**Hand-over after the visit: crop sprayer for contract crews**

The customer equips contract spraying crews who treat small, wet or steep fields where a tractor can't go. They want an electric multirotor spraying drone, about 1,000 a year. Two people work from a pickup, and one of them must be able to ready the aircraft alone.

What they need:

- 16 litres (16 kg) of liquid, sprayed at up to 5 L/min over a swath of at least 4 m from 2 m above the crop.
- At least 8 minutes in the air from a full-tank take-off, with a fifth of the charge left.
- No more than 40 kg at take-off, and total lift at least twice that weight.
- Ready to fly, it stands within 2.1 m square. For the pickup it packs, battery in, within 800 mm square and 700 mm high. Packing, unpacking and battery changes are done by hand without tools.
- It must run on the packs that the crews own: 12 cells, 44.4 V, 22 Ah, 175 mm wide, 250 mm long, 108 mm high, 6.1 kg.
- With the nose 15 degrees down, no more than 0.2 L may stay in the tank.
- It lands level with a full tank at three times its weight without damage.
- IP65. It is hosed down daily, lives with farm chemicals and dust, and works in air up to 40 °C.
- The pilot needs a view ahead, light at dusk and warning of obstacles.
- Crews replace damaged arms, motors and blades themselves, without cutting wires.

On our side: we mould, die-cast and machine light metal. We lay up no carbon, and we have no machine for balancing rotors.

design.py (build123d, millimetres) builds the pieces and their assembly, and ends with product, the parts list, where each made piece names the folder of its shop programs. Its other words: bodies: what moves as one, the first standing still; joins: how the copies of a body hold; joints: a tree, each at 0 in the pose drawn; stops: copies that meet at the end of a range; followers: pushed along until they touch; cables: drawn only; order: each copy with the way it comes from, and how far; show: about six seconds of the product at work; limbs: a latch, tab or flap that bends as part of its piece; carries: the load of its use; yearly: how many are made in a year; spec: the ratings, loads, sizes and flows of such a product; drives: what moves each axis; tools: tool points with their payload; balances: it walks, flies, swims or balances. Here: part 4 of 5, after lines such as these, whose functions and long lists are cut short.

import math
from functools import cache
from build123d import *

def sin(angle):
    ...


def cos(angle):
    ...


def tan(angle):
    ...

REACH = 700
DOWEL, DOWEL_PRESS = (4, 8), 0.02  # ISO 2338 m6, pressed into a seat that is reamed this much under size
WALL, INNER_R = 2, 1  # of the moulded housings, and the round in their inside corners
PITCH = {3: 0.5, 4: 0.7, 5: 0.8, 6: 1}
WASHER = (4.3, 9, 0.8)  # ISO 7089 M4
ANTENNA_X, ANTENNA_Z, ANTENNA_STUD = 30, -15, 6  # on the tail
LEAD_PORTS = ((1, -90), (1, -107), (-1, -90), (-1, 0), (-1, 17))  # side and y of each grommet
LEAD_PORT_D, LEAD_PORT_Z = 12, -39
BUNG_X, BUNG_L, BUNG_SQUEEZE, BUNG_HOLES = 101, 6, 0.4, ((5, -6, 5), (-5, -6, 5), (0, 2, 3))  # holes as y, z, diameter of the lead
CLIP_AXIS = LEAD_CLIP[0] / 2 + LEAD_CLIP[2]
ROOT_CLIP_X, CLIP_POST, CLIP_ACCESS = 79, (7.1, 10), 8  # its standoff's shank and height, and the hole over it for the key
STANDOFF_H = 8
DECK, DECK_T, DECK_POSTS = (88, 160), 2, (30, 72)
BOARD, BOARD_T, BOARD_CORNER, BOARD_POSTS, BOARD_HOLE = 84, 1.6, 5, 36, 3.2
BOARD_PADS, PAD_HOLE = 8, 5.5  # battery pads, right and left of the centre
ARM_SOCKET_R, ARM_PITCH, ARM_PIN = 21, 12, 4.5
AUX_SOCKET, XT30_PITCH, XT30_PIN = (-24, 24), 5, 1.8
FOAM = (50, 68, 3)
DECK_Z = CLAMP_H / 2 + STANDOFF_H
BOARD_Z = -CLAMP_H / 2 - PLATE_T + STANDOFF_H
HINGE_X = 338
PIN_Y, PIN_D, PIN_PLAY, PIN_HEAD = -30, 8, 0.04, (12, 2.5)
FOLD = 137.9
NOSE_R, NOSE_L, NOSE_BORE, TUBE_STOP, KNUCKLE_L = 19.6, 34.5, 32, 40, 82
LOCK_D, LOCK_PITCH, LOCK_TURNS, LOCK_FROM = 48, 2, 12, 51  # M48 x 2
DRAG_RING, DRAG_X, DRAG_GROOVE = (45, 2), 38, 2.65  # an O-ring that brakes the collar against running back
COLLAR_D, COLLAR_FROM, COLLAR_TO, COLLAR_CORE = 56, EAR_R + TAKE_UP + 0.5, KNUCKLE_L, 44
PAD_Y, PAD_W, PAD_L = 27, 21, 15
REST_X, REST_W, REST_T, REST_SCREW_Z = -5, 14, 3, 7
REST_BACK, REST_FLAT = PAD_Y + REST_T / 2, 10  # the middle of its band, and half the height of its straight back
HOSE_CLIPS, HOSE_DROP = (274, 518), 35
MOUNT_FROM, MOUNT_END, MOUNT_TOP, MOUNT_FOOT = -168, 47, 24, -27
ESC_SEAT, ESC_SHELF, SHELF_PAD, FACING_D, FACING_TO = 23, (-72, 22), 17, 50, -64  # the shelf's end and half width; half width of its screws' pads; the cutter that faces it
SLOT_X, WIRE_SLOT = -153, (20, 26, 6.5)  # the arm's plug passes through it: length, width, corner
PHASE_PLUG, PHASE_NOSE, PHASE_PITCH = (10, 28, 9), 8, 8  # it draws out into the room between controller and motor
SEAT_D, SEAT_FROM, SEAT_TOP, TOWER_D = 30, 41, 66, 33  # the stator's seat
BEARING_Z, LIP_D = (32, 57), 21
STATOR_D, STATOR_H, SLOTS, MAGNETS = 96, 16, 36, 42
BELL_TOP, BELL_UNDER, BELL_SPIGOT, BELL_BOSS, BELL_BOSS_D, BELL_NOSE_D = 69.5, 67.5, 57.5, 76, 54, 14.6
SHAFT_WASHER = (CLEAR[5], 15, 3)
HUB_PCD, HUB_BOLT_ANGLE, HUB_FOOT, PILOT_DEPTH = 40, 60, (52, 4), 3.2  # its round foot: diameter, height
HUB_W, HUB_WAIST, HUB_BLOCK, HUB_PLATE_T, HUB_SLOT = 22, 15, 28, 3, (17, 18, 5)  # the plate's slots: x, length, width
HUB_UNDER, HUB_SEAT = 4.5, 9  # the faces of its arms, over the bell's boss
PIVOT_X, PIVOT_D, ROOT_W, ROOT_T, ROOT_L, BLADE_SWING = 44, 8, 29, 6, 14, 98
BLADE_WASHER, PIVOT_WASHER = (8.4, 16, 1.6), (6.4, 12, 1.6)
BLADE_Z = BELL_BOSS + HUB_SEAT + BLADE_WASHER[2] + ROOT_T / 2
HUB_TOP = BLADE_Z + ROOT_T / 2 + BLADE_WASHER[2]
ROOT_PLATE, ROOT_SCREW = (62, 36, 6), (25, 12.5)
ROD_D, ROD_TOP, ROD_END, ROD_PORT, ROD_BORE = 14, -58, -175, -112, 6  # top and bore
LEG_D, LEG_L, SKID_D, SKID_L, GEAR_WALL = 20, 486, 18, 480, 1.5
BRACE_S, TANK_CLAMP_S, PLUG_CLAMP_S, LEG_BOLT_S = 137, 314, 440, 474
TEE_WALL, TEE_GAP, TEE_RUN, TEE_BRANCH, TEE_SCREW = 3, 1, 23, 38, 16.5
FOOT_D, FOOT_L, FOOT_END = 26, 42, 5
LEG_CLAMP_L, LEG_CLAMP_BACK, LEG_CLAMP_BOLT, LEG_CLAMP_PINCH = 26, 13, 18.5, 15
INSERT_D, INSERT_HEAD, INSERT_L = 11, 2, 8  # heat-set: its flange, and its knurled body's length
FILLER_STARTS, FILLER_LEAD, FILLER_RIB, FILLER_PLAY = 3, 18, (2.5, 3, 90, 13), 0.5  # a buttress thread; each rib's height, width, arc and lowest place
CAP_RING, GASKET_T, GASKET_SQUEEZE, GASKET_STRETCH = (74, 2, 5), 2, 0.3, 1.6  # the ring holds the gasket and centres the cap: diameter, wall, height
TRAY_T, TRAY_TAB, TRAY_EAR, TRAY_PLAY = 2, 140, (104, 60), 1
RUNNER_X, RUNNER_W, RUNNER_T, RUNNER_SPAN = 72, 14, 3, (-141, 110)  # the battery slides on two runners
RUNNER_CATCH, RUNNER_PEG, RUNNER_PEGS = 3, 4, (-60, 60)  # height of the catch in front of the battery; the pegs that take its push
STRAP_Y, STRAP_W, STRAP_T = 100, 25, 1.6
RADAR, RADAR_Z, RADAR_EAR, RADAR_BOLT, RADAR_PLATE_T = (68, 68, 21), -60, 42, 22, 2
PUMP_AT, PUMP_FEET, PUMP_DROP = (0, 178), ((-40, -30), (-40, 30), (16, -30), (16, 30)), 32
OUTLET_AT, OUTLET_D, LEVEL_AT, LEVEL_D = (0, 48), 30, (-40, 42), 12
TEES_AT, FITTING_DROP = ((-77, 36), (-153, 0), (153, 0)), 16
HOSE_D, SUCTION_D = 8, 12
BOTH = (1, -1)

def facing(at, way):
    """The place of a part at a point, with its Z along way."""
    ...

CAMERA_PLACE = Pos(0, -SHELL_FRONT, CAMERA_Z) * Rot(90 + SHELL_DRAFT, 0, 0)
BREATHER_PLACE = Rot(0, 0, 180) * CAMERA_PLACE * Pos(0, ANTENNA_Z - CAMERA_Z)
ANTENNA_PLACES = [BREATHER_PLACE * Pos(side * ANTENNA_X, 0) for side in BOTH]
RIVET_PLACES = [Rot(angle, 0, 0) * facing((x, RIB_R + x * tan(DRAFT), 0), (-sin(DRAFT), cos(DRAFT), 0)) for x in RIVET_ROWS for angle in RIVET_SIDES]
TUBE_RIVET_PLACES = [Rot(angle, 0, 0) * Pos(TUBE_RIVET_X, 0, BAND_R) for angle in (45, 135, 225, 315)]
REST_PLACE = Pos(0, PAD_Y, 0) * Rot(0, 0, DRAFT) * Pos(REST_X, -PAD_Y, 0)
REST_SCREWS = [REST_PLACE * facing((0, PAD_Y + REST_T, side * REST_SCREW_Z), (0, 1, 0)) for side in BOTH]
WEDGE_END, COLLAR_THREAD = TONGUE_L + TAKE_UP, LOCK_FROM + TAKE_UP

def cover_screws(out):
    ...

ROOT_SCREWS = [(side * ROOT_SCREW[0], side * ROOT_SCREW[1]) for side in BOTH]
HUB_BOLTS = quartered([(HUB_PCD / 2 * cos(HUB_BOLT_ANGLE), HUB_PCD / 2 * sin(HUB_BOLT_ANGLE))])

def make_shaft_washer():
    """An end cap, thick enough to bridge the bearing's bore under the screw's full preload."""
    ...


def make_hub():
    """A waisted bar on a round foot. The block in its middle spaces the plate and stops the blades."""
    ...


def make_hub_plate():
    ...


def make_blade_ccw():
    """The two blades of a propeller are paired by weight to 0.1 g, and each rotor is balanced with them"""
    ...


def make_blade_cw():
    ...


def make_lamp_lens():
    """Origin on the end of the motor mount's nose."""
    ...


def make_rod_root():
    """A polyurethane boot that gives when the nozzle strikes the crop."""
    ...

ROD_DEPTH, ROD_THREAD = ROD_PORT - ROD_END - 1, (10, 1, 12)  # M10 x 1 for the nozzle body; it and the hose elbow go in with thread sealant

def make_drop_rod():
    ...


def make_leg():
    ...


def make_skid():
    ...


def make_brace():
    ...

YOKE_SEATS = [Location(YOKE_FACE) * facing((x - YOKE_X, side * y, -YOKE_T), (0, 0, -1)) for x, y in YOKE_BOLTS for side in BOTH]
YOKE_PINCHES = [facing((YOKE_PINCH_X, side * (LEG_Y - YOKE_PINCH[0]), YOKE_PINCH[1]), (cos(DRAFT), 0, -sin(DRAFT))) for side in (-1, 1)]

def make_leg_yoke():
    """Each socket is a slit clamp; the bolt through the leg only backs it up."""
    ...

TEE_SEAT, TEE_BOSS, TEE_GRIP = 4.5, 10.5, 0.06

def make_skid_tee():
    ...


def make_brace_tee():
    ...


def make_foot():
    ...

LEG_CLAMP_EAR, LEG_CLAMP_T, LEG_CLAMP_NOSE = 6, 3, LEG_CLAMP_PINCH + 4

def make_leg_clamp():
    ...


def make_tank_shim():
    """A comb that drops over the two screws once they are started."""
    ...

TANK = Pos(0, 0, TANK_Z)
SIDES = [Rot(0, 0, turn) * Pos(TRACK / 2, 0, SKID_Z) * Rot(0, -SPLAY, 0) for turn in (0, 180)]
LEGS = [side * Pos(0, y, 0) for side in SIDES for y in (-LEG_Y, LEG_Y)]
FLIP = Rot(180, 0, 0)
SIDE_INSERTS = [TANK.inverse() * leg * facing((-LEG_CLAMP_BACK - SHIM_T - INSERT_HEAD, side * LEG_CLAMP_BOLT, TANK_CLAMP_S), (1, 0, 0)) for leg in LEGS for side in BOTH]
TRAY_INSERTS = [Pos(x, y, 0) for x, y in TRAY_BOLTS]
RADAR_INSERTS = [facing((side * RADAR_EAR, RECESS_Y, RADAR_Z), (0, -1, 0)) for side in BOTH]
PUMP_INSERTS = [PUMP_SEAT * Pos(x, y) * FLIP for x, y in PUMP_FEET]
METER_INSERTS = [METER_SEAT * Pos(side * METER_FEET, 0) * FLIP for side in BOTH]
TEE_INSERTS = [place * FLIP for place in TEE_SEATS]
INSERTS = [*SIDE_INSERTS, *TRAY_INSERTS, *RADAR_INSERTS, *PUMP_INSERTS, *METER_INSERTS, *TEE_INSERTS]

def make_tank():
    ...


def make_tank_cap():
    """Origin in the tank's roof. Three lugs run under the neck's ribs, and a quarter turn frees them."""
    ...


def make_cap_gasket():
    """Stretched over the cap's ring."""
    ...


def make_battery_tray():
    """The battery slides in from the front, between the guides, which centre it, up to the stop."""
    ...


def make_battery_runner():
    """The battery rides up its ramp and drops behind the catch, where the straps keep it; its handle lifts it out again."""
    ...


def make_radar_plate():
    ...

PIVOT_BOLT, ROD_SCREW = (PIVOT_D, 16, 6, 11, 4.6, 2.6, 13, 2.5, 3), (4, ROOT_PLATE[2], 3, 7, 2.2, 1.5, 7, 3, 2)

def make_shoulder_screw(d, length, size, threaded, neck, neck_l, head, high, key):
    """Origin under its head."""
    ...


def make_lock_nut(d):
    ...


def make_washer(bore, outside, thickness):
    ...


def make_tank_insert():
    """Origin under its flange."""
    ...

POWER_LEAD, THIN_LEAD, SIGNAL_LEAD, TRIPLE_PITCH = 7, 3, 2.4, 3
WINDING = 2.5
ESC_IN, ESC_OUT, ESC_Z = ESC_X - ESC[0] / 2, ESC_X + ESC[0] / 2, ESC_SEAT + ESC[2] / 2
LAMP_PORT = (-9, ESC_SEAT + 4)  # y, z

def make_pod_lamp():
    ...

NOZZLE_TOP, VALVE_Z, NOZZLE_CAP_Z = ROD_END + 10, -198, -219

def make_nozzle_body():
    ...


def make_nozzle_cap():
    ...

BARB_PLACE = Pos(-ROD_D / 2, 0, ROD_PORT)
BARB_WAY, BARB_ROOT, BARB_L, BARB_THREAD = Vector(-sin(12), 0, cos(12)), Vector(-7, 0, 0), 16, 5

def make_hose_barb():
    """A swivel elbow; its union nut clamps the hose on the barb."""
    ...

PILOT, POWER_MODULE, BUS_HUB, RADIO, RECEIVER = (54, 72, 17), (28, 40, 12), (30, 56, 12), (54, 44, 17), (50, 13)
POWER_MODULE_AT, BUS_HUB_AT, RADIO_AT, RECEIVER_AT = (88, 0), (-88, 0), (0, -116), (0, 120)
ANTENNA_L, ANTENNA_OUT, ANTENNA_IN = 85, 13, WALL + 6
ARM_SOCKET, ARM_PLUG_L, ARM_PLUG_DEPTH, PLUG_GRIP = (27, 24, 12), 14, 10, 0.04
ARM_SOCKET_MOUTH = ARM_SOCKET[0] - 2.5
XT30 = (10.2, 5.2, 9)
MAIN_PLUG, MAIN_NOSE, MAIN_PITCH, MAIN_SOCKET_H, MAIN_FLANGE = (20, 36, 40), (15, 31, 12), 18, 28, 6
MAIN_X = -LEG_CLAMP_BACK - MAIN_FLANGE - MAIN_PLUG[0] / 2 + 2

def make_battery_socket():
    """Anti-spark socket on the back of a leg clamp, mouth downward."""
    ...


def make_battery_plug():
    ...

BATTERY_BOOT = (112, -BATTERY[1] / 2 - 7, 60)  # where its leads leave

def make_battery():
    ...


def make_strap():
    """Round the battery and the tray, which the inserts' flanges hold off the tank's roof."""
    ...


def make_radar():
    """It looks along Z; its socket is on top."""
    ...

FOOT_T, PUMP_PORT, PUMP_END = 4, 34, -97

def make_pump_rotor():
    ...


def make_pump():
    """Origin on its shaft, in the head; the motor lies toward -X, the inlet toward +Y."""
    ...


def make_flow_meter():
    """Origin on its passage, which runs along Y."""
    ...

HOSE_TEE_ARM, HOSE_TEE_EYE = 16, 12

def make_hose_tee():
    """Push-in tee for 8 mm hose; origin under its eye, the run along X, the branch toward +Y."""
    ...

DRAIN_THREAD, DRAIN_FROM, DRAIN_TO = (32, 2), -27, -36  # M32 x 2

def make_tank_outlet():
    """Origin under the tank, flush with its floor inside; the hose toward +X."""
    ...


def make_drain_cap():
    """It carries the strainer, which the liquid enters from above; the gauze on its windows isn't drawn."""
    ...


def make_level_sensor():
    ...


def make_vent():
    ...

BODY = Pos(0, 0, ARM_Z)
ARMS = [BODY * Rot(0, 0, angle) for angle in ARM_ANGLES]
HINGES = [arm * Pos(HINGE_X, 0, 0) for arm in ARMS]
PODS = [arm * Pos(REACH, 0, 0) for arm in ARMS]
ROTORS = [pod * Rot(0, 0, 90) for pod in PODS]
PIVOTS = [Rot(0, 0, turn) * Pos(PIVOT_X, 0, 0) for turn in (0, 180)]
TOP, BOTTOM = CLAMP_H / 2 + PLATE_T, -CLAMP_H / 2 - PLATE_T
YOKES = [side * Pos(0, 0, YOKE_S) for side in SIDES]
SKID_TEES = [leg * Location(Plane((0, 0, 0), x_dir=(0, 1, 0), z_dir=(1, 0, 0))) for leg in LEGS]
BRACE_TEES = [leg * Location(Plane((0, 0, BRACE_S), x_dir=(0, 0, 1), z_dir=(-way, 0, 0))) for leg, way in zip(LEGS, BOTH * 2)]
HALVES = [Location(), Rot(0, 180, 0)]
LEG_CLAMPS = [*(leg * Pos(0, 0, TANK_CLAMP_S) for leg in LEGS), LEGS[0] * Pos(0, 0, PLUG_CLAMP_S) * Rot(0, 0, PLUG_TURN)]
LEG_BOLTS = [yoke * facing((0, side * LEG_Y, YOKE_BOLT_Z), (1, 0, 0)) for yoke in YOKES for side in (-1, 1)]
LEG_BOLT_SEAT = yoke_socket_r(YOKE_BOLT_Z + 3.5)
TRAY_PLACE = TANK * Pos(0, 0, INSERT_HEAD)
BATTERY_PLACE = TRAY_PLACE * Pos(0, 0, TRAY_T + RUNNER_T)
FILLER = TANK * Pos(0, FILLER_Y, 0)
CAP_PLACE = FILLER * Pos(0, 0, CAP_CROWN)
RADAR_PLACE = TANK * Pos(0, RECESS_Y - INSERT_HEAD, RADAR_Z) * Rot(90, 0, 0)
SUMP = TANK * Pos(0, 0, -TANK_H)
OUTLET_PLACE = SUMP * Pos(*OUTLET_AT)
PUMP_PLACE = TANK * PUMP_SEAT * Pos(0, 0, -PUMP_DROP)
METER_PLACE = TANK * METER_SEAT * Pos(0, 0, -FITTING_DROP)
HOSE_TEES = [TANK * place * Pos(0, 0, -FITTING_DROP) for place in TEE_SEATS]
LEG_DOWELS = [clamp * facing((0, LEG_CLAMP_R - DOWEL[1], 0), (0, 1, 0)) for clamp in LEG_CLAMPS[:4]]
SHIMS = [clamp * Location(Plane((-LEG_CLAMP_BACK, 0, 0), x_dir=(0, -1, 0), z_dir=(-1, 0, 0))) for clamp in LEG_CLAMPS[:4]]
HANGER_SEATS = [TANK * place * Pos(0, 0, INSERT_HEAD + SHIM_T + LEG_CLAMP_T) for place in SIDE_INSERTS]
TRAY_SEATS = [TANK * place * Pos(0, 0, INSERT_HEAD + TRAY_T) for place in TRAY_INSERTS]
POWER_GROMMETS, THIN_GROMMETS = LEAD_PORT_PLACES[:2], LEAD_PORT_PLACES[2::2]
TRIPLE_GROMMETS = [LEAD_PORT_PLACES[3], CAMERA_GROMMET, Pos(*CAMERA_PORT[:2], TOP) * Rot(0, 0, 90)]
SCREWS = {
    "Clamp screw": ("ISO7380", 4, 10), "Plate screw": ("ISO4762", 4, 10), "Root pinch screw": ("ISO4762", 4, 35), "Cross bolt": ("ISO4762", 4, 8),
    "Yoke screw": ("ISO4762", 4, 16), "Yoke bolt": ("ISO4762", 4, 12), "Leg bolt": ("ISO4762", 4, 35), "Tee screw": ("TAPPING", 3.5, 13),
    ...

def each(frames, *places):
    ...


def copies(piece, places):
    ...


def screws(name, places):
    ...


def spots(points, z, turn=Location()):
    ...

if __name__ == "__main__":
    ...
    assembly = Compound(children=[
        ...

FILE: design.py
        *copies(make_shaft_washer(), each(ROTORS, Pos(0, 0, BEARING_Z[0]) * FLIP)),  # Shaft washer
        *screws("Shaft screw", each(ROTORS, Pos(0, 0, BEARING_Z[0] - SHAFT_WASHER[2]) * FLIP)),  # Shaft screw
        *copies(make_hub(), each(ROTORS, Pos(0, 0, BELL_BOSS))),  # Hub
        *copies(make_hub_plate(), each(ROTORS, Pos(0, 0, HUB_TOP))),  # Hub plate
        *screws("Hub screw", each(ROTORS, *spots(HUB_BOLTS, BELL_BOSS + HUB_FOOT[1]))),  # Hub screw
        *copies(make_shoulder_screw(*PIVOT_BOLT), each(each(ROTORS, *PIVOTS), Pos(0, 0, HUB_TOP + HUB_PLATE_T))),  # Pivot bolt
        *copies(make_washer(*PIVOT_WASHER), each(each(ROTORS, *PIVOTS), Pos(0, 0, BELL_BOSS + HUB_UNDER) * FLIP)),  # Pivot washer
        *copies(make_lock_nut(6), each(each(ROTORS, *PIVOTS), Pos(0, 0, BELL_BOSS + HUB_UNDER - PIVOT_WASHER[2]) * FLIP)),  # Pivot nut
        *copies(make_washer(*BLADE_WASHER), each(each(ROTORS, *PIVOTS), Pos(0, 0, BELL_BOSS + HUB_SEAT), Pos(0, 0, BLADE_Z + ROOT_T / 2))),  # Blade washer
        *copies(make_blade_ccw(), each(each(ROTORS[0::2], *PIVOTS), Pos(0, 0, BLADE_Z))),  # Blade CCW
        *copies(make_blade_cw(), each(each(ROTORS[1::2], *PIVOTS), Pos(0, 0, BLADE_Z))),  # Blade CW
        *copies(make_lamp_lens(), each(PODS, Pos(MOUNT_END, 0, 0))),  # Lamp lens
        *copies(make_pod_lamp(), each(PODS, Pos(MOUNT_END, 0, 0))),  # Pod lamp
        *copies(make_rod_root(), PODS),  # Rod root
        *copies(make_shoulder_screw(*ROD_SCREW), each(PODS, *spots(ROOT_SCREWS, MOUNT_FOOT - ROOT_PLATE[2], FLIP))),  # Rod screw
        *copies(make_drop_rod(), PODS),  # Drop rod
        *copies(make_hose_barb(), each(PODS, BARB_PLACE)),  # Hose barb
        *copies(make_nozzle_body(), PODS),  # Nozzle body
        *copies(make_nozzle_cap(), PODS),  # Nozzle cap
        *copies(make_leg_yoke(), YOKES),  # Leg yoke
        *screws("Yoke screw", each(YOKES, *YOKE_SEATS[:2])),  # Yoke screw
        *screws("Yoke bolt", each(YOKES, *YOKE_SEATS[2:])),  # Yoke bolt
        *copies(make_leg(), LEGS),  # Leg
        *screws("Yoke pinch screw", each(YOKES, *YOKE_PINCHES)),  # Yoke pinch screw
        *screws("Leg bolt", each(LEG_BOLTS, Pos(0, 0, LEG_BOLT_SEAT))),  # Leg bolt
        *copies(make_lock_nut(4), each(LEG_BOLTS, Pos(0, 0, -LEG_BOLT_SEAT) * FLIP)),  # Leg nut
        *copies(make_skid(), SIDES),  # Skid
        *copies(make_brace(), each(SIDES, Pos(0, 0, BRACE_S))),  # Brace
        *copies(make_skid_tee(), each(SKID_TEES, *HALVES)),  # Skid tee
        *copies(make_brace_tee(), each(BRACE_TEES, *HALVES)),  # Brace tee
        *screws("Tee screw", each(each([*SKID_TEES, *BRACE_TEES], *HALVES), Pos(TEE_SCREW, TEE_SCREW, TEE_SEAT))),  # Tee screw
        *copies(make_foot(), each(SIDES, *[facing((0, side * (SKID_L / 2 + FOOT_END - FOOT_L), 0), (0, side, 0)) for side in (-1, 1)])),  # Foot
        *copies(make_leg_clamp(), LEG_CLAMPS),  # Leg clamp
        *screws("Clamp pinch screw", each(LEG_CLAMPS, facing((LEG_CLAMP_PINCH, -LEG_CLAMP_EAR, 0), (0, -1, 0)))),  # Clamp pinch screw
        LEG_CLAMPS[4] * make_battery_socket(),  # Battery socket-1
        LEG_CLAMPS[4] * make_battery_plug(),  # Battery plug-1
        *screws("Socket screw", each(LEG_CLAMPS[4:], *[facing((LEG_CLAMP_T - LEG_CLAMP_BACK, side * LEG_CLAMP_BOLT, 0), (1, 0, 0)) for side in BOTH])),  # Socket screw
        TANK * make_tank(),  # Tank-1
        *copies(make_tank_insert(), each([TANK], *INSERTS)),  # Tank insert
        *copies(make_tank_shim(), SHIMS),  # Tank shim
        *copies(make_washer(*WASHER), [*HANGER_SEATS, *TRAY_SEATS]),  # Tank washer
        *screws("Hanger screw", each(HANGER_SEATS, Pos(0, 0, WASHER[2]))),  # Hanger screw
        *screws("Tank screw", [TANK * place * Pos(0, 0, INSERT_HEAD + held) for places, held in ((TRAY_INSERTS, TRAY_T + WASHER[2]), (RADAR_INSERTS, RADAR_PLATE_T), ([*PUMP_INSERTS, *METER_INSERTS, *TEE_INSERTS], FOOT_T)) for place in places]),  # Tank screw
        CAP_PLACE * Pos(0, 0, -GASKET_T) * make_cap_gasket(),  # Cap gasket-1
        FILLER * make_tank_cap(),  # Tank cap-1
        CAP_PLACE * make_vent(),  # Vent-1
        TRAY_PLACE * make_battery_tray(),  # Battery tray-1
        *copies(make_battery_runner(), each([TRAY_PLACE], *[Pos(side * RUNNER_X, 0, TRAY_T) for side in BOTH])),  # Battery runner
        BATTERY_PLACE * make_battery(),  # Battery-1
        *copies(make_strap(), each([BATTERY_PLACE], Pos(0, -STRAP_Y), Pos(0, STRAP_Y))),  # Strap
        RADAR_PLACE * make_radar_plate(),  # Radar plate-1
        RADAR_PLACE * Pos(0, 0, RADAR_PLATE_T) * make_radar(),  # Radar-1
        *screws("Radar screw", each([RADAR_PLACE], *spots([(0, -RADAR_BOLT), (0, RADAR_BOLT)], 0, FLIP))),  # Radar screw
        OUTLET_PLACE * make_tank_outlet(),  # Tank outlet-1
        OUTLET_PLACE * make_drain_cap(),  # Drain cap-1
        SUMP * Pos(*LEVEL_AT) * make_level_sensor(),  # Level sensor-1
        PUMP_PLACE * make_pump(),  # Pump-1
        PUMP_PLACE * make_pump_rotor(),  # Pump rotor-1
        METER_PLACE * make_flow_meter(),  # Flow meter-1
        *copies(make_hose_tee(), HOSE_TEES),  # Hose tee
    ])


# ---------------------------------------------------------------- Product

ANODISED, NYLON = ("aluminium 6061-T6", "#1c1c1e anodised"), ("PA6-GF30", "black plastic")
EXTRUDED, CAST = ("aluminium 6063-T6", "#1c1c1e anodised"), ("aluminium A380", "black paint")
MADE = {
    "Canopy": ("ASA", "#0a1ed8 plastic"), "Lower shell": ("ASA", "black plastic"), "Camera housing": CAST, "Arm grommet": ("rubber EPDM", "black rubber"),
    "Top plate": ANODISED, "Bottom plate": ANODISED, "Deck": ANODISED, "Damping pad": ("foam", "dark grey foam"), "Power board": ("FR4", "green"), "Root clamp": EXTRUDED,
    "Stub": ANODISED, "Inner knuckle": CAST, "Outer knuckle": CAST, "Lock collar": EXTRUDED, "Hinge pin": ("stainless steel 303", "stainless steel"), "Arm rest": NYLON,
    "Arm tube": ANODISED, "Controller cover": NYLON, "Motor mount": CAST, "Motor base": CAST, "Bearing spacer": ("aluminium 6061-T6", "aluminium"),
    "Shaft spacer": ("aluminium 6061-T6", "aluminium"), "Bell": CAST, "Rotor shaft": ("stainless steel 420", "stainless steel"), "Hub": ANODISED, "Hub plate": ANODISED, "Blade CCW": ("PA6-GF30", "#262626 plastic"), "Blade CW": ("PA6-GF30", "#262626 plastic"),
    "Lamp lens": ("PC", "clear"), "Rod root": ("TPU", "black plastic"), "Drop rod": ANODISED,
    "Leg yoke": CAST, "Leg": ANODISED, "Skid": ANODISED, "Brace": ANODISED, "Skid tee": NYLON, "Brace tee": NYLON, "Foot": ("rubber EPDM", "black rubber"), "Leg clamp": EXTRUDED,
    "Tank": ("HDPE", "#b4b4b4 plastic"), "Tank cap": ("PP", "black plastic"), "Cap gasket": ("rubber EPDM", "black rubber"),
    "Battery tray": ("aluminium 5052-H32", ANODISED[1]), "Battery runner": ("PA6", "black plastic"), "Radar plate": ANODISED,
    "Canopy seal": ("foam", "black foam"), "Stub bung": ("rubber EPDM", "black rubber"), "Slot grommet": ("rubber EPDM", "black rubber"),
    "Camera back": ("ASA", "black plastic"), "Camera gasket": ("foam", "black foam"), "Shaft washer": ("stainless steel 303", "stainless steel"), "Tank shim": ANODISED,
}


def thread(male, d, pitch, start, end):
    return {"male": male, "d": d, "pitch": pitch, "from": list(start), "to": list(end)}


def unit(name, material, finish, grams, **more):
    return {"bought": name, "material": material, "finish": finish, "grams": grams, **more}


def shoulder_screw(kind, grams, d, length, size, threaded, _, neck_l, *__):
    screw_thread = thread(True, size, PITCH[size], (0, 0, -length - neck_l), (0, 0, -length - threaded))
    return unit(f"{kind} {d} x {length}, M{size}, stainless A2-70", "stainless steel 304", "blackened stainless steel", grams, threads=[screw_thread])


MOTOR = "brushless outrunner motor 9616, 110 KV, 48 V, 4 kW peak, stator and magnet ring, with potted windings and epoxy-coated steel and magnets"
PUMP = "brushless motor 48 V 60 W with driver and diaphragm pump head, 5 L/min, 10 bar, with a bypass valve that opens at 7 bar"
OUTLET = "spin-weld tank outlet for 12 mm hose, with sealed screw-off drain cap and 50 mesh strainer"
NOZZLE = "pressure nozzle M10x1 with anti-drip valve, quarter-turn cap and 110-025 fan tip"  # four pass 2.3 L/min at 1 bar and 5 L/min at 4.8
BOUGHT = {
    **{name: {"bought": f"{kind} {'M' * (kind != 'TAPPING')}{d}x{length}", "finish": "stainless steel"} for name, (kind, d, length) in SCREWS.items()},
    **{name: {"bought": f"{SCREWS[name][0]} M{SCREWS[name][1]}x{SCREWS[name][2]}", "finish": "blackened stainless steel"} for name in ("Hub screw", "Motor screw", "Mount pinch screw", "Cover screw")},
    "Pivot bolt": shoulder_screw("low-head shoulder screw", 10.7, *PIVOT_BOLT), "Rod screw": shoulder_screw("shoulder screw", 1.7, *ROD_SCREW), "Pivot washer": {"bought": "ISO7089 M6", "finish": "blackened stainless steel"},
    "Canopy nut": {"bought": "CLINCH M3"}, "Yoke nut": {"bought": "CLINCH M4"}, "Standoff": {"bought": f"STANDOFF M3x{STANDOFF_H}"},
    "Leg nut": {"bought": "ISO10511 M4", "finish": "stainless steel"}, "Pivot nut": {"bought": "ISO7040 M6", "finish": "blackened stainless steel"}, "Pin clip": {"bought": "DIN6799 6", "finish": "stainless steel"},
    "Bearing outer ring": {"bought": "BEARING 6901"}, "Bearing inner ring": {"bought": "BEARING 6901"},  # 6901-2RS, with a rubber seal on each side
    "Circlip": unit("bore circlip DIN 472 24 x 1.2, groove 25.2 x 1.3", "spring steel", "blackened spring steel", 1.4, flexible=True),
    **{name: {"bought": "ISO7089 M4", "finish": "stainless steel"} for name in ("Tank washer", "Clip washer")}, "Clip post": {"bought": f"STANDOFF M4x{CLIP_POST[1]}"},
    "Sealing washer": unit("sealing washer 3 x 6 x 1, EPDM", "rubber EPDM", "black rubber", 0.03),
    "Lead clip": unit("nylon P-clip 9 mm, 10 wide, M4, black", "PA6", "black plastic", 0.8, flexible=True),
    "Blade washer": {"bought": "NYLON M8", "finish": "black plastic"},
    "Rivet": unit("blind rivet 4 x 10, dome, aluminium, grip 4.5 to 6.5", "aluminium AlMg3.5", "aluminium", 0.8, set=True),
    "Tube rivet": unit("blind rivet 3.2 x 8, dome, aluminium, grip 3 to 5", "aluminium AlMg3.5", "aluminium", 0.4, set=True),
    "Dowel": {"bought": f"ISO2338 {DOWEL[0]}x{DOWEL[1]}", "finish": "stainless steel"}, "Drag ring": {"bought": f"ORING {DRAG_RING[0]}x{DRAG_RING[1]}"},
    "Pin washer": unit("shim washer DIN 988 8 x 14 x 1, brass", "brass C260", "brass", 0.9),
    "Antenna": unit("elbow dipole antenna 2.4 GHz, 3 dBi, on a sealed bulkhead stud M6 x 0.75", "TPU and brass", "black plastic", 8, threads=[thread(True, ANTENNA_STUD, 0.75, (0, 0, -ANTENNA_IN), (0, 0, 0))]),
    "Antenna washer": {"bought": f"ISO7089 M{ANTENNA_STUD}", "finish": "stainless steel"}, "Antenna nut": {"bought": f"ISO4035 M{ANTENNA_STUD}x0.75"},
    "Breather": unit("push-in membrane vent for a 6 mm hole, IP67", "rubber EPDM", "black rubber", 0.5, flexible=True),
    "Hinge bush": unit("flanged composite bush 8 x 10 x 7.5, flange 15", "bronze with PTFE lining", "bronze", 2.3),
    **{name: unit(f"sealing rubber grommet for a 12 mm hole, 2 mm panel, {leads}", "rubber EPDM", "black rubber", 0.9, flexible=True) for name, leads in (("Lead grommet", "one 7 mm lead"), ("Thin lead grommet", "one 3 mm lead"), ("Triple grommet", "three 2.4 mm leads"))},
    "Hose clip": unit("hose clip for 40 mm tube and 8 mm hose, nylon", "PA6", "black plastic", 3),
    "Tank insert": unit("flanged heat-set insert M4 x 10, knurled, for a 6 mm hole, stainless", "stainless steel 304", "stainless steel", 2.3, threads=[thread(False, 4, 0.7, (0, 0, INSERT_HEAD), (0, 0, -INSERT_L))]),
    "Stator": unit(MOTOR, "electrical steel and copper", "copper", 430), "Magnet ring": unit(MOTOR, "steel and neodymium", "black paint", 158),
    "Speed controller": unit("brushless speed controller 12S to 14S, 120 A peak, potted, with sealed sockets for the motor and a 12 V lamp", "aluminium and resin", "dark grey plastic", 75),
    "Phase plug": unit("sealed keyed cable plug, 3 poles, 60 A steady, 120 A for 30 s, IP67", "PA6", "black plastic", 8),
    "Pod lamp": unit("LED navigation lamp 12 V 2 W, 33 mm disc", "aluminium", "white plastic", 6),
    "Nozzle body": unit(NOZZLE, "acetal (POM)", "black plastic", 24, threads=[thread(True, *ROD_THREAD[:2], (0, 0, NOZZLE_TOP), (0, 0, ROD_END))]), "Nozzle cap": unit(NOZZLE, "acetal (POM)", "#e0cc10 plastic", 7),
    "Hose barb": unit("swivel hose elbow M5 with union nut, for 8 mm hose, 10 bar", "stainless steel 316", "blackened stainless steel", 8, threads=[thread(True, 5, 0.8, (BARB_THREAD, 0, 0), (0, 0, 0))]),
    "Camera": unit("FPV camera module 19 mm, 12 V 1.5 W", "ABS", "black plastic", 12), "Headlamp": unit("LED spot lamp 21 mm, 12 V 3 W, sealed, with a driver that dims it to hold its case at 60 degrees", "aluminium and PC", "#f2f0dc plastic", 8),
    "Flight controller": unit("agricultural flight controller with inertial unit and barometer, 5 V 5 W", "aluminium", "dark grey paint", 90),
    "Power module": unit("power module 6S to 14S, 5 V 3 A and 12 V 3 A outputs, fused", "aluminium", "black paint", 35),
    "Bus hub": unit("CAN bus hub with pump and sensor ports, 12 V", "ABS", "black plastic", 30), "Radio": unit("radio and video link 2.4 GHz, 12 V 6 W, with fan and two antenna sockets", "aluminium", "black paint", 60),
    "Satellite receiver": unit("satellite receiver with compass, 5 V 0.5 W", "ABS", "black plastic", 32),
    "Radar": unit("obstacle radar 24 GHz, 12 V 2 W, CAN", "PC", "black plastic", 110, threads=[thread(False, 3, 0.5, (0, side * RADAR_BOLT, 0), (0, side * RADAR_BOLT, 7)) for side in BOTH]),
    "Arm socket": unit("keyed board socket, XT120 class, 60 A steady, 120 A for 30 s", "PA6", "yellow plastic", 11), "Arm plug": unit("keyed cable plug, XT120 class, 60 A steady, 120 A for 30 s", "PA6", "yellow plastic", 10),
    "Aux socket": unit("XT30UPB-M board socket, 15 A", "PA6", "yellow plastic", 1), "Aux plug": unit("XT30U-F cable plug, 15 A", "PA6", "yellow plastic", 1),
    "Battery socket": unit("QS12 anti-spark socket, flanged, 250 A steady, 400 A for 30 s", "PA6", "black plastic", 42, threads=[thread(False, 4, 0.7, (-LEG_CLAMP_BACK, side * LEG_CLAMP_BOLT, 0), (-LEG_CLAMP_BACK - MAIN_FLANGE, side * LEG_CLAMP_BOLT, 0)) for side in BOTH]),
    "Battery plug": unit("QS12 anti-spark cable plug, 250 A steady, 400 A for 30 s", "PA6", "black plastic", 44),
    "Battery": unit("lithium polymer battery 12S 44.4 V 22 Ah, 25 C, with protection board and thermistor", "ABS case", "#7a7a7a plastic", 6100),
    "Strap": unit("battery strap 25 mm, hook and loop, with buckle", "fabric", "black fabric", 22),
    "Pump": unit(PUMP, "PP and aluminium", "black plastic", 320), "Pump rotor": unit(PUMP, "steel and neodymium", "steel", 70),
    "Flow meter": unit("turbine flow meter 0.3 to 6 L/min, 5 V, push-in 8 mm", "acetal (POM)", "black plastic", 28),
    "Hose tee": unit("push-in tee 8 mm with mounting eye, 10 bar", "acetal (POM)", "black plastic", 9),
    "Tank outlet": unit(OUTLET, "HDPE", "black plastic", 20, threads=[thread(True, *DRAIN_THREAD, (0, 0, DRAIN_TO), (0, 0, DRAIN_FROM))]),
    "Drain cap": unit(OUTLET, "PP", "black plastic", 9, threads=[thread(False, *DRAIN_THREAD, (0, 0, DRAIN_FROM - 1), (0, 0, DRAIN_TO))]),
    "Level sensor": unit("empty-tank sensor 5 V, screwed into its spin-weld boss", "HDPE", "black plastic", 8), "Vent": unit("push-in tank vent for a 6 mm hole, 10 L/min of air", "rubber EPDM", "black rubber", 1, flexible=True),
}
PIECES = {**{name: {"folder": name.lower().replace(" ", "_"), "material": material, "finish": finish} for name, (material, finish) in MADE.items()}, **BOUGHT}
PIECES["Outer knuckle"]["threads"] = [thread(True, LOCK_D, LOCK_PITCH, (KNUCKLE_L, 0, 0), (LOCK_FROM + 1.5, 0, 0))]
PIECES["Lock collar"]["threads"] = [thread(False, LOCK_D, LOCK_PITCH, (COLLAR_TO, 0, 0), (COLLAR_THREAD, 0, 0))]


def named(piece, first=1, last=None):
    return [f"{piece}-{n}" for n in range(first, (last or first) + 1)]


def on(arm, piece, count=1):
    """The copies of a piece that belong to one arm, leg or side, counted from 0."""
    return named(piece, arm * count + 1, (arm + 1) * count)


def at(frame, *point):
    return list((frame * Pos(*point)).position)


def way(frame, *direction):
    return [round(v, 6) for v in (frame * Pos(*direction)).position - frame.position]


def put(names, toward, travel, **more):
    return {"put": names, "from": list(toward), "travel": travel, **more}


def group(name, steps, toward, travel):
    return [{"group": name, "steps": steps}, put([f"@{name}"], toward, travel)]


def one_by_one(piece, places, travel, first=1):
    """Each copy comes in along its own Z."""
    return [put(named(piece, first + n), way(place, 0, 0, 1), travel) for n, place in enumerate(places)]


def blades(arm):
    return on(arm // 2, "Blade CW" if arm % 2 else "Blade CCW", 2)


UP, DOWN, FRONT, BACK = (0, 0, 1), (0, 0, -1), (0, -1, 0), (0, 1, 0)
FOUR = range(4)
ARM_PIECES = {
    "Outer knuckle": 1, "Hinge bush": 2, "Arm tube": 1, "Speed controller": 1, "Controller screw": 2, "Controller cover": 1, "Cover screw": 4, "Motor mount": 1, "Mount pinch screw": 2,
    "Motor base": 1, "Motor screw": 4, "Stator": 1, "Bearing outer ring": 2, "Bearing spacer": 1, "Circlip": 1, "Lamp lens": 1, "Pod lamp": 1, "Rod root": 1, "Rod screw": 2, "Drop rod": 1,
    "Hose barb": 1, "Nozzle body": 1, "Nozzle cap": 1, "Tube rivet": 4, "Drag ring": 1, "Dowel": 3, "Slot grommet": 1, "Phase plug": 1, "Lead clip": 1, "Clip washer": 1, "Clip screw": 1,
}
ROTOR_PIECES = {"Bell": 1, "Magnet ring": 1, "Rotor shaft": 1, "Bearing inner ring": 2, "Shaft spacer": 1, "Shaft washer": 1, "Shaft screw": 1, "Hub": 1, "Hub plate": 1, "Hub screw": 4, "Pivot bolt": 2, "Pivot washer": 2, "Pivot nut": 2, "Blade washer": 4}

bodies = {"frame": ["Bottom plate-1"], "pump rotor": ["Pump rotor-1"], "cap": ["Tank cap-1", "Cap gasket-1", "Vent-1"], "drain cap": ["Drain cap-1"]}
joints, joins, stops, drives, limbs, followers = [], [], [], [], [], []
for k in FOUR:
    n, hinge, pod = k + 1, HINGES[k], PODS[k]
    rest, rest_place = f"Arm rest-{(k - 1) % 4 + 1}", HINGES[k - 1] * REST_PLACE
    bodies[f"arm {n}"] = [*(copy for piece, count in ARM_PIECES.items() for copy in on(k, piece, count)), on(k, "Hose clip", 2)[1]]
    bodies[f"collar {n}"] = on(k, "Lock collar")
    bodies[f"rotor {n}"] = [copy for piece, count in ROTOR_PIECES.items() for copy in on(k, piece, count)]
    joints += [
        {"name": f"fold {n}", "type": "hinge", "on": "frame", "moves": f"arm {n}", "at": at(hinge, 0, PIN_Y, 0), "axis": DOWN, "range": [0, FOLD], "after": {f"lock {n}": 360 * LOCK_TURNS}, "holds_by": [f"Lock collar-{n}", f"Inner knuckle-{n}"]},
        {"name": f"lock {n}", "type": "screw", "on": f"arm {n}", "moves": f"collar {n}", "at": at(hinge, 0, 0, 0), "axis": way(hinge, 1, 0, 0), "pitch": LOCK_PITCH, "range": [0, 360 * (KNUCKLE_L - WEDGE_END + 2) // LOCK_PITCH], "comes_out": True, "holds_by": [f"Drag ring-{n}", f"Lock collar-{n}"]},
        {"name": f"rotor {n}", "type": "hinge", "on": f"arm {n}", "moves": f"rotor {n}", "at": at(pod, 0, 0, SEAT_FROM), "axis": DOWN if k % 2 else UP},
    ]
    drives.append({"joint": f"rotor {n}", "by": [f"Stator-{n}", f"Magnet ring-{n}"], "rated": 4.4, "peak": 9.3, "speed": 22200})  # at 11 and 22 kgf; hovering full takes 3.9
    stops += [{"joint": f"fold {n}", "at": 0, "between": [f"Outer knuckle-{n}", f"Inner knuckle-{n}"]}, {"joint": f"fold {n}", "at": FOLD, "between": [f"Motor mount-{n}", f"catch {n}"]}]
    limbs.append({"name": f"catch {n}", "of": rest, "box": [[-REST_W, 20, -35], [REST_W, 80, -PAD_W / 2]], "at": at(rest_place, 0, REST_BACK, -PAD_W / 2), "axis": way(rest_place, -1, 0, 0), "range": [0, 3.2]})
    followers.append({"joint": f"catch {n}", "between": [f"catch {n}", f"Motor mount-{n}"], "toward": -1})
    for letter, blade, pivot, washer in zip("ab", blades(k), PIVOTS, on(k, "Blade washer", 4)[1::2]):
        bodies[f"blade {n}{letter}"] = [blade]
        joints.append({"name": f"blade {n}{letter}", "type": "hinge", "on": f"rotor {n}", "moves": f"blade {n}{letter}", "at": at(ROTORS[k] * pivot, 0, 0, BLADE_Z), "axis": UP, "range": [-BLADE_SWING, BLADE_SWING], "holds_by": [washer, blade]})
    joins += [[f"{a}-{n}", f"{b}-{n}", how] for a, b, how in (
        ("Stub", "Root clamp", "clamp"), ("Stub", "Inner knuckle", "glue"), ("Arm tube", "Outer knuckle", "glue"), ("Motor mount", "Arm tube", "clamp"),
        ("Stator", "Motor base", "glue"), ("Magnet ring", "Bell", "press"), ("Rotor shaft", "Bell", "press"), ("Lamp lens", "Motor mount", "glue"), ("Pod lamp", "Lamp lens", "glue"),
        ("Drop rod", "Rod root", "press"), ("Leg clamp", "Leg", "clamp"), ("Stub bung", "Stub", "press"), ("Phase plug", "Speed controller", "press"),
    )]
    joins += [
        *([rivet, f"Stub-{n}", "stake"] for rivet in on(k, "Rivet", 4)),  # blind rivets, set by their mandrels
        *([rivet, f"Arm tube-{n}", "stake"] for rivet in on(k, "Tube rivet", 4)),
        *([dowel, f"{carrier}-{n}", "press"] for dowel, carrier in zip([*on(k, "Dowel", 3), f"Dowel-{12 + n}"], (*["Motor mount"] * 3, "Leg clamp"))),
        *([bush, f"Outer knuckle-{n}", "press"] for bush in on(k, "Hinge bush", 2)),
        *([ring, f"Motor base-{n}", "press"] for ring in on(k, "Bearing outer ring", 2)),  # an N7 seat, drawn at its nominal size
        *([clip, f"{carrier}-{n}", "clamp"] for clip, carrier in zip(on(k, "Hose clip", 2), ("Stub", "Arm tube"))),
        *([half, held, "clamp"] for half in on(k, "Skid tee", 2) for held in (f"Leg-{n}", f"Skid-{k // 2 + 1}")),
        *([half, held, "clamp"] for half in on(k, "Brace tee", 2) for held in (f"Leg-{n}", f"Brace-{k // 2 + 1}")),
        [f"Foot-{n}", f"Skid-{k // 2 + 1}", "press"], [f"Arm socket-{n}", "Power board-1", "solder"], [f"Yoke nut-{n}", "Bottom plate-1", "press"],
        [f"Standoff-{n}", "Bottom plate-1", "press"], [f"Standoff-{n + 4}", "Top plate-1", "press"], [f"Clip post-{n}", "Bottom plate-1", "press"],
        [f"Leg yoke-{k // 2 + 1}", f"Leg-{n}", "clamp"],
    ]
joints.append({"name": "pump", "type": "hinge", "on": "frame", "moves": "pump rotor", "at": at(PUMP_PLACE, 0, 0, 0), "axis": way(PUMP_PLACE, 1, 0, 0)})
joints.append({"name": "drain", "type": "screw", "on": "frame", "moves": "drain cap", "at": at(OUTLET_PLACE, 0, 0, DRAIN_TO), "axis": DOWN, "pitch": DRAIN_THREAD[1], "range": [0, 360 * (DRAIN_FROM - DRAIN_TO) // DRAIN_THREAD[1]], "comes_out": True})
joints.append({"name": "cap", "type": "screw", "on": "frame", "moves": "cap", "at": at(CAP_PLACE, 0, 0, 0), "axis": UP, "pitch": FILLER_LEAD, "range": [0, 360], "comes_out": True})
drives.append({"joint": "pump", "by": ["Pump-1", "Pump rotor-1"], "rated": 0.16, "peak": 0.35, "speed": 21000})
joins += [
    *([nut, "Top plate-1", "press"] for nut in named("Canopy nut", 1, 4)),
    *([insert, "Tank-1", "press"] for insert in named("Tank insert", 1, len(INSERTS))),  # pressed in hot
    ["Canopy seal-1", "Top plate-1", "glue"],  # on its own adhesive backing
    ["Lower shell-1", "Bottom plate-1", "glue"],  # bedded in silicone round the yokes' lands
    *([part, "Camera housing-1", "glue"] for part in ("Camera-1", "Headlamp-1", "Headlamp-2", "Camera back-1")),  # each sealed all round
    ["Camera gasket-1", "Camera back-1", "glue"],  # on its own adhesive backing
    *([f"{part}-1", "Top plate-1", "glue"] for part in ("Power module", "Bus hub", "Radio", "Satellite receiver")),  # on foam tape, which isn't drawn
    *([f"{part}-1", "Tank-1", "weld"] for part in ("Tank outlet", "Level sensor")),  # spin-welded
    *([f"Aux socket-{n}", "Power board-1", "solder"] for n in (1, 2)),
    # Plugs hold by their spring contacts and pull out by hand
    *([f"{kind} plug-{n + 1}", f"{kind} socket-{n + 1}", "press"] for kind, count in (("Arm", 4), ("Aux", 2), ("Battery", 1)) for n in range(count)),
    ["Damping pad-1", "Deck-1", "glue"], ["Flight controller-1", "Damping pad-1", "glue"], ["Leg clamp-5", "Leg-1", "clamp"],
    ["Cap gasket-1", "Tank cap-1", "press"],
    *(join for runner in named("Battery runner", 1, 2) for join in ([runner, "Battery tray-1", "glue"], ["Battery-1", runner, "rests"])),  # an elastic adhesive
    *([strap, "Battery-1", "tie"] for strap in named("Strap", 1, 2)),  # closed by buckle and hook-and-loop
]


def motor_steps(k):
    n = k + 1
    outer, inner = on(k, "Bearing outer ring", 2), on(k, "Bearing inner ring", 2)
    bell = [{"put": [f"Bell-{n}"]}, put([f"Rotor shaft-{n}"], UP, 50), put([f"Magnet ring-{n}"], DOWN, 10)]
    return [
        {"put": [f"Motor base-{n}"]}, put([outer[0], inner[0]], UP, 40), put([f"Bearing spacer-{n}", f"Shaft spacer-{n}"], UP, 35), put([outer[1], inner[1]], UP, 15), put([f"Circlip-{n}"], UP, 10),
        put([f"Stator-{n}"], UP, 35), *group(f"bell {n}", bell, UP, 40), put([f"Shaft washer-{n}"], DOWN, 15), put([f"Shaft screw-{n}"], DOWN, 25),
    ]


def clip_steps(n):
    return [put([f"{piece}-{n}"], UP, 15) for piece in ("Lead clip", "Clip washer", "Clip screw")]

def arm_steps(k):
    """The controller's leads go plug first through the grommet, down the tube and through the stub; the slit bung follows them."""
    n, hinge, pod = k + 1, HINGES[k], PODS[k]
    out, back, left, right = way(pod, 1, 0, 0), way(pod, -1, 0, 0), way(pod, 0, 1, 0), way(pod, 0, -1, 0)
    clips, bushes = on(k, "Hose clip", 2), on(k, "Hinge bush", 2)
    rod = [{"put": [f"Rod root-{n}"]}, put([f"Drop rod-{n}"], DOWN, 45), put([f"Hose barb-{n}"], back, 10), put([f"Nozzle body-{n}", f"Nozzle cap-{n}"], DOWN, 15)]
    outer = [
        {"put": [f"Outer knuckle-{n}"]}, put(bushes[:1], UP, 15), put(bushes[1:], DOWN, 15), put([f"Drag ring-{n}"], out, 50), put([f"Arm tube-{n}"], out, 50),
        *one_by_one("Tube rivet", each([hinge], *TUBE_RIVET_PLACES), 15, 4 * k + 1), put([f"Lock collar-{n}"], out, 420), put(clips[1:], out, 240),
        put([f"Motor mount-{n}"], out, 130), put(on(k, "Dowel", 3), UP, 12), put(on(k, "Mount pinch screw", 2), left, 30),
        put([f"Slot grommet-{n}"], UP, 20), put([f"Speed controller-{n}"], UP, 20), put(on(k, "Controller screw", 2), UP, 25), *clip_steps(n),
        *group(f"motor {n}", motor_steps(k), UP, 30), put(on(k, "Motor screw", 4), DOWN, 60),
        {"put": [f"Phase plug-{n}"], "path": [way(pod, PHASE_NOSE + 1, 0, 0), [0, 0, 20]]}, put([f"Controller cover-{n}"], UP, 60),
        *one_by_one("Cover screw", each([pod], *cover_screws(WALL)), 12, 4 * k + 1),
        *group(f"lamp {n}", [{"put": [f"Lamp lens-{n}"]}, put([f"Pod lamp-{n}"], back, 15)], out, 20),
        *group(f"drop {n}", rod, DOWN, 15), put(on(k, "Rod screw", 2), DOWN, 20),
    ]
    return [
        {"put": [f"Inner knuckle-{n}"]}, put([f"Stub-{n}"], back, 55), *one_by_one("Rivet", each([hinge], *RIVET_PLACES), 15, 4 * k + 1), put(clips[:1], back, 200),
        put([f"Arm rest-{n}"], left, 15), *one_by_one("Rest screw", each([hinge], *REST_SCREWS), 35, 2 * k + 1),
        *group(f"outer arm {n}", outer, out, 35), put([f"Pin washer-{n}"], UP, 10), put([f"Hinge pin-{n}"], UP, 55), put([f"Pin clip-{n}"], right, 12), put([f"Stub bung-{n}"], back, 25),
    ]


def propeller_steps(k):
    washers = on(k, "Blade washer", 4)
    return [
        {"put": on(k, "Hub")}, put(washers[0::2], UP, 20), put(blades(k), UP, 35), put(washers[1::2], UP, 20), put(on(k, "Hub plate"), UP, 20),
        put(on(k, "Pivot bolt", 2), UP, 35), put(on(k, "Pivot washer", 2), DOWN, 15), put(on(k, "Pivot nut", 2), DOWN, 15),
    ]


def gear_steps(side):
    frame, steps = SIDES[side], []
    down, outward = way(frame, 0, 0, -1), way(frame, 1, 0, 0)
    for k, pinch in enumerate(each([frame], *YOKE_PINCHES), 2 * side):
        steps += [put([f"Leg-{k + 1}"], down, 45), *one_by_one("Yoke pinch screw", [pinch], 20, k + 1), put([f"Leg bolt-{k + 1}"], outward, 40), put([f"Leg nut-{k + 1}"], way(frame, -1, 0, 0), 12)]
        steps += [put([f"Leg clamp-{clamp}"], down, 460) for clamp in ((5, 1) if k == 0 else (k + 1,))]
        steps += one_by_one("Dowel", [LEG_DOWELS[k]], 12, 13 + k)
        steps += [step for clamp in ((4, 0) if k == 0 else (k,)) for step in one_by_one("Clamp pinch screw", [LEG_CLAMPS[clamp] * Rot(90, 0, 0)], 16, clamp + 1)]
    for piece, frames, first_screw in (("Brace", BRACE_TEES, 9), ("Skid", SKID_TEES, 1)):
        steps.append(put([f"{piece}-{side + 1}"], outward, 30))
        for k in (2 * side, 2 * side + 1):
            halves = each([frames[k]], *HALVES)
            steps += [*one_by_one(f"{piece} tee", halves, 20, 2 * k + 1), *one_by_one("Tee screw", halves, 20, first_screw + 2 * k)]
    return [*steps, put([f"Foot-{2 * side + 1}"], way(frame, 0, -1, 0), 45), put([f"Foot-{2 * side + 2}"], way(frame, 0, 1, 0), 45)]


def tank_screws(places):
    return one_by_one("Tank screw", places, 12, INSERTS.index(places[0]) - len(SIDE_INSERTS) + 1)


camera_front, camera_back = way(CAMERA_PLACE, 0, 0, 1), way(CAMERA_PLACE, 0, 0, -1)
board_steps = [{"put": ["Power board-1"]}, put([*named("Arm socket", 1, 4), *named("Aux socket", 1, 2)], UP, 15)]
camera_steps = [{"put": ["Camera housing-1"]}, put(["Camera-1"], camera_back, 35), put(named("Headlamp", 1, 2), camera_front, 15), put(["Camera back-1"], camera_back, 10), put(["Camera gasket-1"], camera_back, 10)]
shell_steps = [
    {"put": ["Lower shell-1"]}, *one_by_one("Lead grommet", POWER_GROMMETS, 10), *one_by_one("Thin lead grommet", THIN_GROMMETS, 10), *one_by_one("Triple grommet", TRIPLE_GROMMETS[:2], 10),
    *one_by_one("Breather", [BREATHER_PLACE], 10), *group("camera", camera_steps, camera_front, 20), put(named("Camera screw", 1, 2), camera_back, 18),
]
top_steps = [{"put": ["Top plate-1"]}, put(named("Canopy nut", 1, 4), DOWN, 5), put(named("Standoff", 5, 8), DOWN, 12), put(["Triple grommet-3"], UP, 10)]
tank_steps = [
    {"put": ["Tank-1"]}, *one_by_one("Tank insert", INSERTS, INSERT_L + 4),
    put(["Tank outlet-1", "Level sensor-1"], DOWN, 40), put(["Drain cap-1"], DOWN, 45),
    put(["Battery tray-1"], UP, 10), put(named("Battery runner", 1, 2), UP, 10), *one_by_one("Tank washer", TRAY_SEATS, 10, len(HANGER_SEATS) + 1), *tank_screws(TRAY_INSERTS),
    *group("radar", [{"put": ["Radar-1"]}, put(["Radar plate-1"], BACK, 10), put(named("Radar screw", 1, 2), BACK, 12)], FRONT, 30), *tank_screws(RADAR_INSERTS),
    put(["Pump-1", "Pump rotor-1"], way(PUMP_PLACE, 0, 0, -1), 10), *one_by_one("Flow meter", [METER_PLACE * FLIP], 10), *one_by_one("Hose tee", TEE_INSERTS, 10), *tank_screws([*PUMP_INSERTS, *METER_INSERTS, *TEE_INSERTS]),
]
order = [
    {"put": ["Bottom plate-1"]}, put(named("Yoke nut", 1, 4), UP, 5), put([*named("Standoff", 1, 4), *named("Clip post", 1, 4)], DOWN, 12), put(named("Root clamp", 1, 4), UP, 10), put(named("Clamp screw", 1, 12), DOWN, 15),
    *group("power board", board_steps, UP, 50), put(named("Board screw", 1, 4), UP, 12), *group("shell", shell_steps, DOWN, 70),
    put(named("Antenna", 1, 2), way(ANTENNA_PLACES[0], 0, 0, 1), 15), *(put(named(piece, 1, 2), way(ANTENNA_PLACES[0], 0, 0, -1), 12) for piece in ("Antenna washer", "Antenna nut")),
    put(named("Leg yoke", 1, 2), DOWN, 30), put([*named("Yoke screw", 1, 4), *named("Yoke bolt", 1, 4)], DOWN, 20), *gear_steps(0), *gear_steps(1),
    put(["Battery socket-1"], way(LEG_CLAMPS[4], -1, 0, 0), 10), put(named("Socket screw", 1, 2), way(LEG_CLAMPS[4], 1, 0, 0), 12),
    *group("tank", tank_steps, BACK, 300), *(put([f"Tank shim-{k + 1}"], way(SHIMS[k], 0, 1, 0), 22) for k in FOUR),
    *one_by_one("Tank washer", HANGER_SEATS, 10), *one_by_one("Hanger screw", HANGER_SEATS, 14), put(named("Arm grommet", 1, 4), UP, 60),
    *(step for k in FOUR for step in (*group(f"arm {k + 1}", arm_steps(k), way(ARMS[k], 1, 0, 0), 90), put([f"Arm plug-{k + 1}"], way(ARMS[k], 1, 0, 0), ARM_PLUG_DEPTH + 2), *clip_steps(k + 5))),
    put(named("Aux plug", 1, 2), UP, 10), *group("top plate", top_steps, UP, 20),
    put([*named("Plate screw", 1, 8), *named("Root pinch screw", 1, 8), *named("Cross bolt", 1, 4)], UP, 55),
    put(["Deck-1"], UP, 10), put(named("Deck screw", 1, 4), UP, 12), put(["Damping pad-1"], UP, 10), put(["Flight controller-1", "Power module-1", "Bus hub-1", "Radio-1", "Satellite receiver-1"], UP, 30),
    put(["Canopy seal-1"], UP, 30), put(["Canopy-1"], UP, 70), put(named("Sealing washer", 1, 4), UP, 30), put(named("Canopy screw", 1, 4), UP, 30),
    *(step for k in FOUR for step in (*group(f"propeller {k + 1}", propeller_steps(k), UP, 15), put(on(k, "Hub screw", 4), UP, 30))),
    {"group": "filler cap", "steps": [{"put": ["Tank cap-1"]}, put(["Cap gasket-1"], DOWN, 25), put(["Vent-1"], UP, 10)]}, put(["@filler cap"], UP, 25, lead=FILLER_LEAD, at=at(FILLER, 0, 0, 0)),
    {"put": ["Battery-1"], "path": [[0, 0, RUNNER_CATCH + 0.5], [0, -320, 0]]}, {"put": named("Strap", 1, 2), "in_place": "threaded"}, put(["Battery plug-1"], way(LEG_CLAMPS[4], 0, 0, -1), 14),
]


def lead(d, finish, *stretches, radius=0):
    """A cable or hose along stretches of (body, frame, points), its corners rounded."""
    path = [(body, Vector(at(frame, *point))) for body, frame, points in stretches for point in points]
    runs = [b - a for (_, a), (_, b) in zip(path, path[1:])]
    through = [[path[0][0], list(path[0][1]), list(runs[0].normalized())]]
    for (body, corner), before, after in zip(path[1:], runs, runs[1:]):
        reach = (radius or 3.3 * d) * tan(before.get_angle(after) / 2)
        for point, run in ((corner - before.normalized() * reach, before), (corner + after.normalized() * reach, after)):
            if (point - Vector(through[-1][1])).dot(run.normalized()) > 1:
                through.append([body, list(point), list(run.normalized())])
    through.append([path[-1][0], list(path[-1][1]), list(runs[-1].normalized())])
    return {"d": d, "finish": finish, "through": through}


def slack(y, z, turns=2, radius=13.5):
    """A loose coil in a stub, which gives 75 mm; folding the arm draws the sleeve out by 56, and it pushes the leads back."""
    start, end, steps = BUNG_X + BUNG_L + 8, HINGE_X + SLEEVE_SPAN[0] - 16, 8 * turns
    near, bearing = math.hypot(y, z), math.degrees(math.atan2(z, y))
    swell = [near + (radius - near) * min(1, n / 3, (steps - n) / 3) for n in range(steps + 1)]
    return [(start + (end - start) * n / steps, r * cos(bearing + 45 * n), r * sin(bearing + 45 * n)) for n, r in enumerate(swell)]


def fixed(frame, *points):
    return ("frame", frame, points)


RED, BLACK, GREY, HOSE = "red silicone", "black silicone", "grey plastic", "#e6e6e0 plastic"
WORLD = Location()
PLUG_BACK, PLUG_Z = ARM_SOCKET_R + ARM_SOCKET_MOUTH + ARM_PLUG_L, BOARD_Z + BOARD_T + ARM_SOCKET[2] / 2
PILOT_X, PILOT_Y, PILOT_Z = PILOT[0] / 2 - 3, PILOT[1] / 2 - 3, DECK_Z + DECK_T + FOAM[2] + PILOT[2] / 2
MODULE_Z, RADIO_Z = TOP + BUS_HUB[2] / 2, TOP + RADIO[2] / 2
HUB_X, MODULE_X = BUS_HUB_AT[0] + BUS_HUB[0] / 2 - 3, POWER_MODULE_AT[0] - POWER_MODULE[0] / 2 + 3
AUX_X, AUX_Z = math.hypot(*AUX_SOCKET), BOARD_Z + BOARD_T + XT30[2] + 7
BARB_TIP = BARB_PLACE.position + BARB_ROOT + BARB_WAY * BARB_L


def out_through(grommet, inside, outside, across=0):
    """Along a grommet's axis, from inside the body."""
    return fixed(BODY * grommet, (across, 0, -inside), (across, 0, outside))


def down_the_side(y, to):
    """Between the left legs, to beside the tank."""
    return fixed(WORLD, (-174, y, 292), (-173, y, to))


def over_the_fold(k, y, z):
    """The two stretches that lie in the sleeve."""
    start, end = SLEEVE_SPAN
    return fixed(HINGES[k], (start, y, z), (-SLEEVE_FREE, y, z)), (f"arm {k + 1}", HINGES[k], [(SLEEVE_FREE, y, z), (end, y, z)])


# Stiff braid round each arm's three leads, from the coil to the pod; it still covers the stub's rivets when the fold has drawn it out
SLEEVE_D, SLEEVE_SPAN, SLEEVE_FREE = 12, (-110, 170), 57
ROOT_CLIP_Z, POD_CLIP_Z = BOTTOM + CLIP_POST[1] + CLIP_AXIS, ESC_SEAT + CLIP_AXIS
PAIR_Y, SIGNAL_RISE = 2.2, 3.2  # where the leads lie in a clip

# Supply: the 12S battery gives 44.4 V, 110 A in hover and 380 A for seconds, through 6 AWG leads and the anti-spark plug (250 A, 400 A for 30 s) to the power board; its own board protects it.
# 44.4 V, 27 A in hover and 95 A peak each: four keyed plugs (60 A, 120 A for 30 s) and 10 AWG pairs to the speed controllers; a sealed plug and three phase leads go on to each stator, which has no brake or encoder.
# A P-clip at each end of an arm takes the pull of its leads, and the coil between them gives for the fold.
# 44.4 V, 2 A: an XT30 plug to the pump, which has its own driver. 44.4 V, 1.5 A: an XT30 plug to the fused power module.
# 5 V, 3 A from the power module to the flight controller, and on to the satellite receiver.
# 12 V, 3 A from the power module by one lead to the bus hub, which feeds radar, flow meter and level sensor, and by another to the radio, which feeds camera and headlamps.
# Signals: one lead from the flight controller to each speed controller, which also feeds its pod's lamp; the hub serves pump, sensors and radar; a coax runs from the radio to each antenna.
# Each thin cable is a jacketed bundle with all its cores, drawn as one
# Stopping: the radio disarms the motors, and pulling the battery plug isolates them. On a lost link the flight controller lands and disarms them by itself.
cables = []
for side, grommet, (_, port_y) in zip(BOTH, POWER_GROMMETS, LEAD_PORTS):
    x, y, z = BATTERY_BOOT
    pole, plug_end = (MAIN_X, -side * MAIN_PITCH / 2), -MAIN_SOCKET_H / 2 - MAIN_PLUG[2]
    cables += [
        lead(POWER_LEAD, BLACK, fixed(BATTERY_PLACE, (x, y, z + 5 * side), (x + 23 + 5 * side, y, z + 5 * side), (x + 42 + 7 * side, y - 6, z - 46 + 3 * side)), fixed(LEG_CLAMPS[4], (*pole, plug_end - 26), (*pole, plug_end)), radius=21),
        lead(POWER_LEAD, BLACK, fixed(BODY, (side * BOARD_PADS, 0, BOARD_Z), (side * BOARD_PADS, 0, LEAD_PORT_Z), (side * BOARD_PADS, port_y, LEAD_PORT_Z)), out_through(grommet, 12, 30 - 2 * side), fixed(LEG_CLAMPS[4], (*pole, MAIN_SOCKET_H / 2)), radius=21),
    ]
for k in FOUR:
    arm, pod, outer = ARMS[k], PODS[k], f"arm {k + 1}"
    across, along = (1 if k in (0, 3) else -1), (1 if k < 2 else -1)
    for side, colour, (*bore, d) in zip(BOTH, (RED, BLACK), BUNG_HOLES):
        y, pair = side * ARM_PITCH / 2, side * PAIR_Y
        clipped = [(ROOT_CLIP_X + end * 7.5, pair, ROOT_CLIP_Z) for end in (-1, 1)]
        cables.append(lead(
            d, colour, fixed(arm, (PLUG_BACK, y, PLUG_Z), (PLUG_BACK + 3.6, y, PLUG_Z), *clipped, (BUNG_X - 3.6, *bore), *slack(*bore)), *over_the_fold(k, side * d / 2, -1.4),
            (outer, pod, [(SLOT_X - 11, side * d / 2, -1.4), (SLOT_X + 3.5, pair, POD_CLIP_Z), (ESC_IN, pair, POD_CLIP_Z)]),
        ))
    *bore, d = BUNG_HOLES[2]
    clipped = [(ROOT_CLIP_X + along_x, 0, ROOT_CLIP_Z + SIGNAL_RISE) for along_x in (-12, 8)]
    cables.append(lead(
        d, GREY, fixed(BODY, (across * PILOT_X, along * 24, PILOT_Z), (across * 48, along * 24, PILOT_Z), (across * 48, along * 24, 8)), fixed(arm, *clipped, (BUNG_X - 3.6, *bore), *slack(*bore)),
        *over_the_fold(k, 0, 1.8), (outer, pod, [(SLOT_X - 13, 0, 1.8), (SLOT_X + 1.5, 0, POD_CLIP_Z + SIGNAL_RISE), (ESC_IN, 0, POD_CLIP_Z + SIGNAL_RISE)]),
    ))
    cables.append(lead(SLEEVE_D, "black fabric", *over_the_fold(k, 0, 0)))
    # Each phase lead sweeps round inside the base to its coil, which leaves slack to draw the plug
    for row, turn_x, bearing in ((-1, -36, -130), (0, -25, 110), (1, -36, 130)):
        y, coil = row * PHASE_PITCH, Vector(STATOR_D / 2 - 7, 0, SEAT_FROM - WINDING).rotate(Axis.Z, bearing)
        sweep_to = (coil.X - 3, 0.8 * coil.Y, ESC_Z + 2)
        cables.append(lead(3.5, BLACK, (outer, pod, [(ESC_OUT + PHASE_PLUG[0], y, ESC_Z + 1), (turn_x, y, ESC_Z + 2), sweep_to, tuple(coil)])))
    y, z = LAMP_PORT
    cables.append(lead(2, BLACK, (outer, pod, [(ESC_IN + 3, y, z), (SLOT_X + 4, y, z), (SLOT_X + 4, y + 1, 8), (MOUNT_END - 3, 0, 8)])))
    start = [(across * along * reach, HOSE_TEE_EYE, 0) for reach in (HOSE_TEE_ARM, 50)]
    climb = [(across * 190, along * 36, 242), (across * 183, along * 28, 302), (across * 146, along * 32, 436), (across * 152, along * 110, 478)]
    cables.append(lead(
        HOSE_D, HOSE, fixed(HOSE_TEES[2 if across > 0 else 1], *start), fixed(WORLD, *climb), fixed(arm, (240, 0, -HOSE_DROP), (HOSE_CLIPS[0] + 12, 0, -HOSE_DROP)),
        (outer, pod, [(-350, 0, -HOSE_DROP), (HOSE_CLIPS[1] - REACH, 0, -HOSE_DROP), (-56, 0, -HOSE_DROP), tuple(BARB_TIP + BARB_WAY * 36), tuple(BARB_TIP)]),
    ))
BRANCH, PORT_Z = HOSE_TEE_EYE + HOSE_TEE_ARM, PUMP_DROP - FITTING_DROP
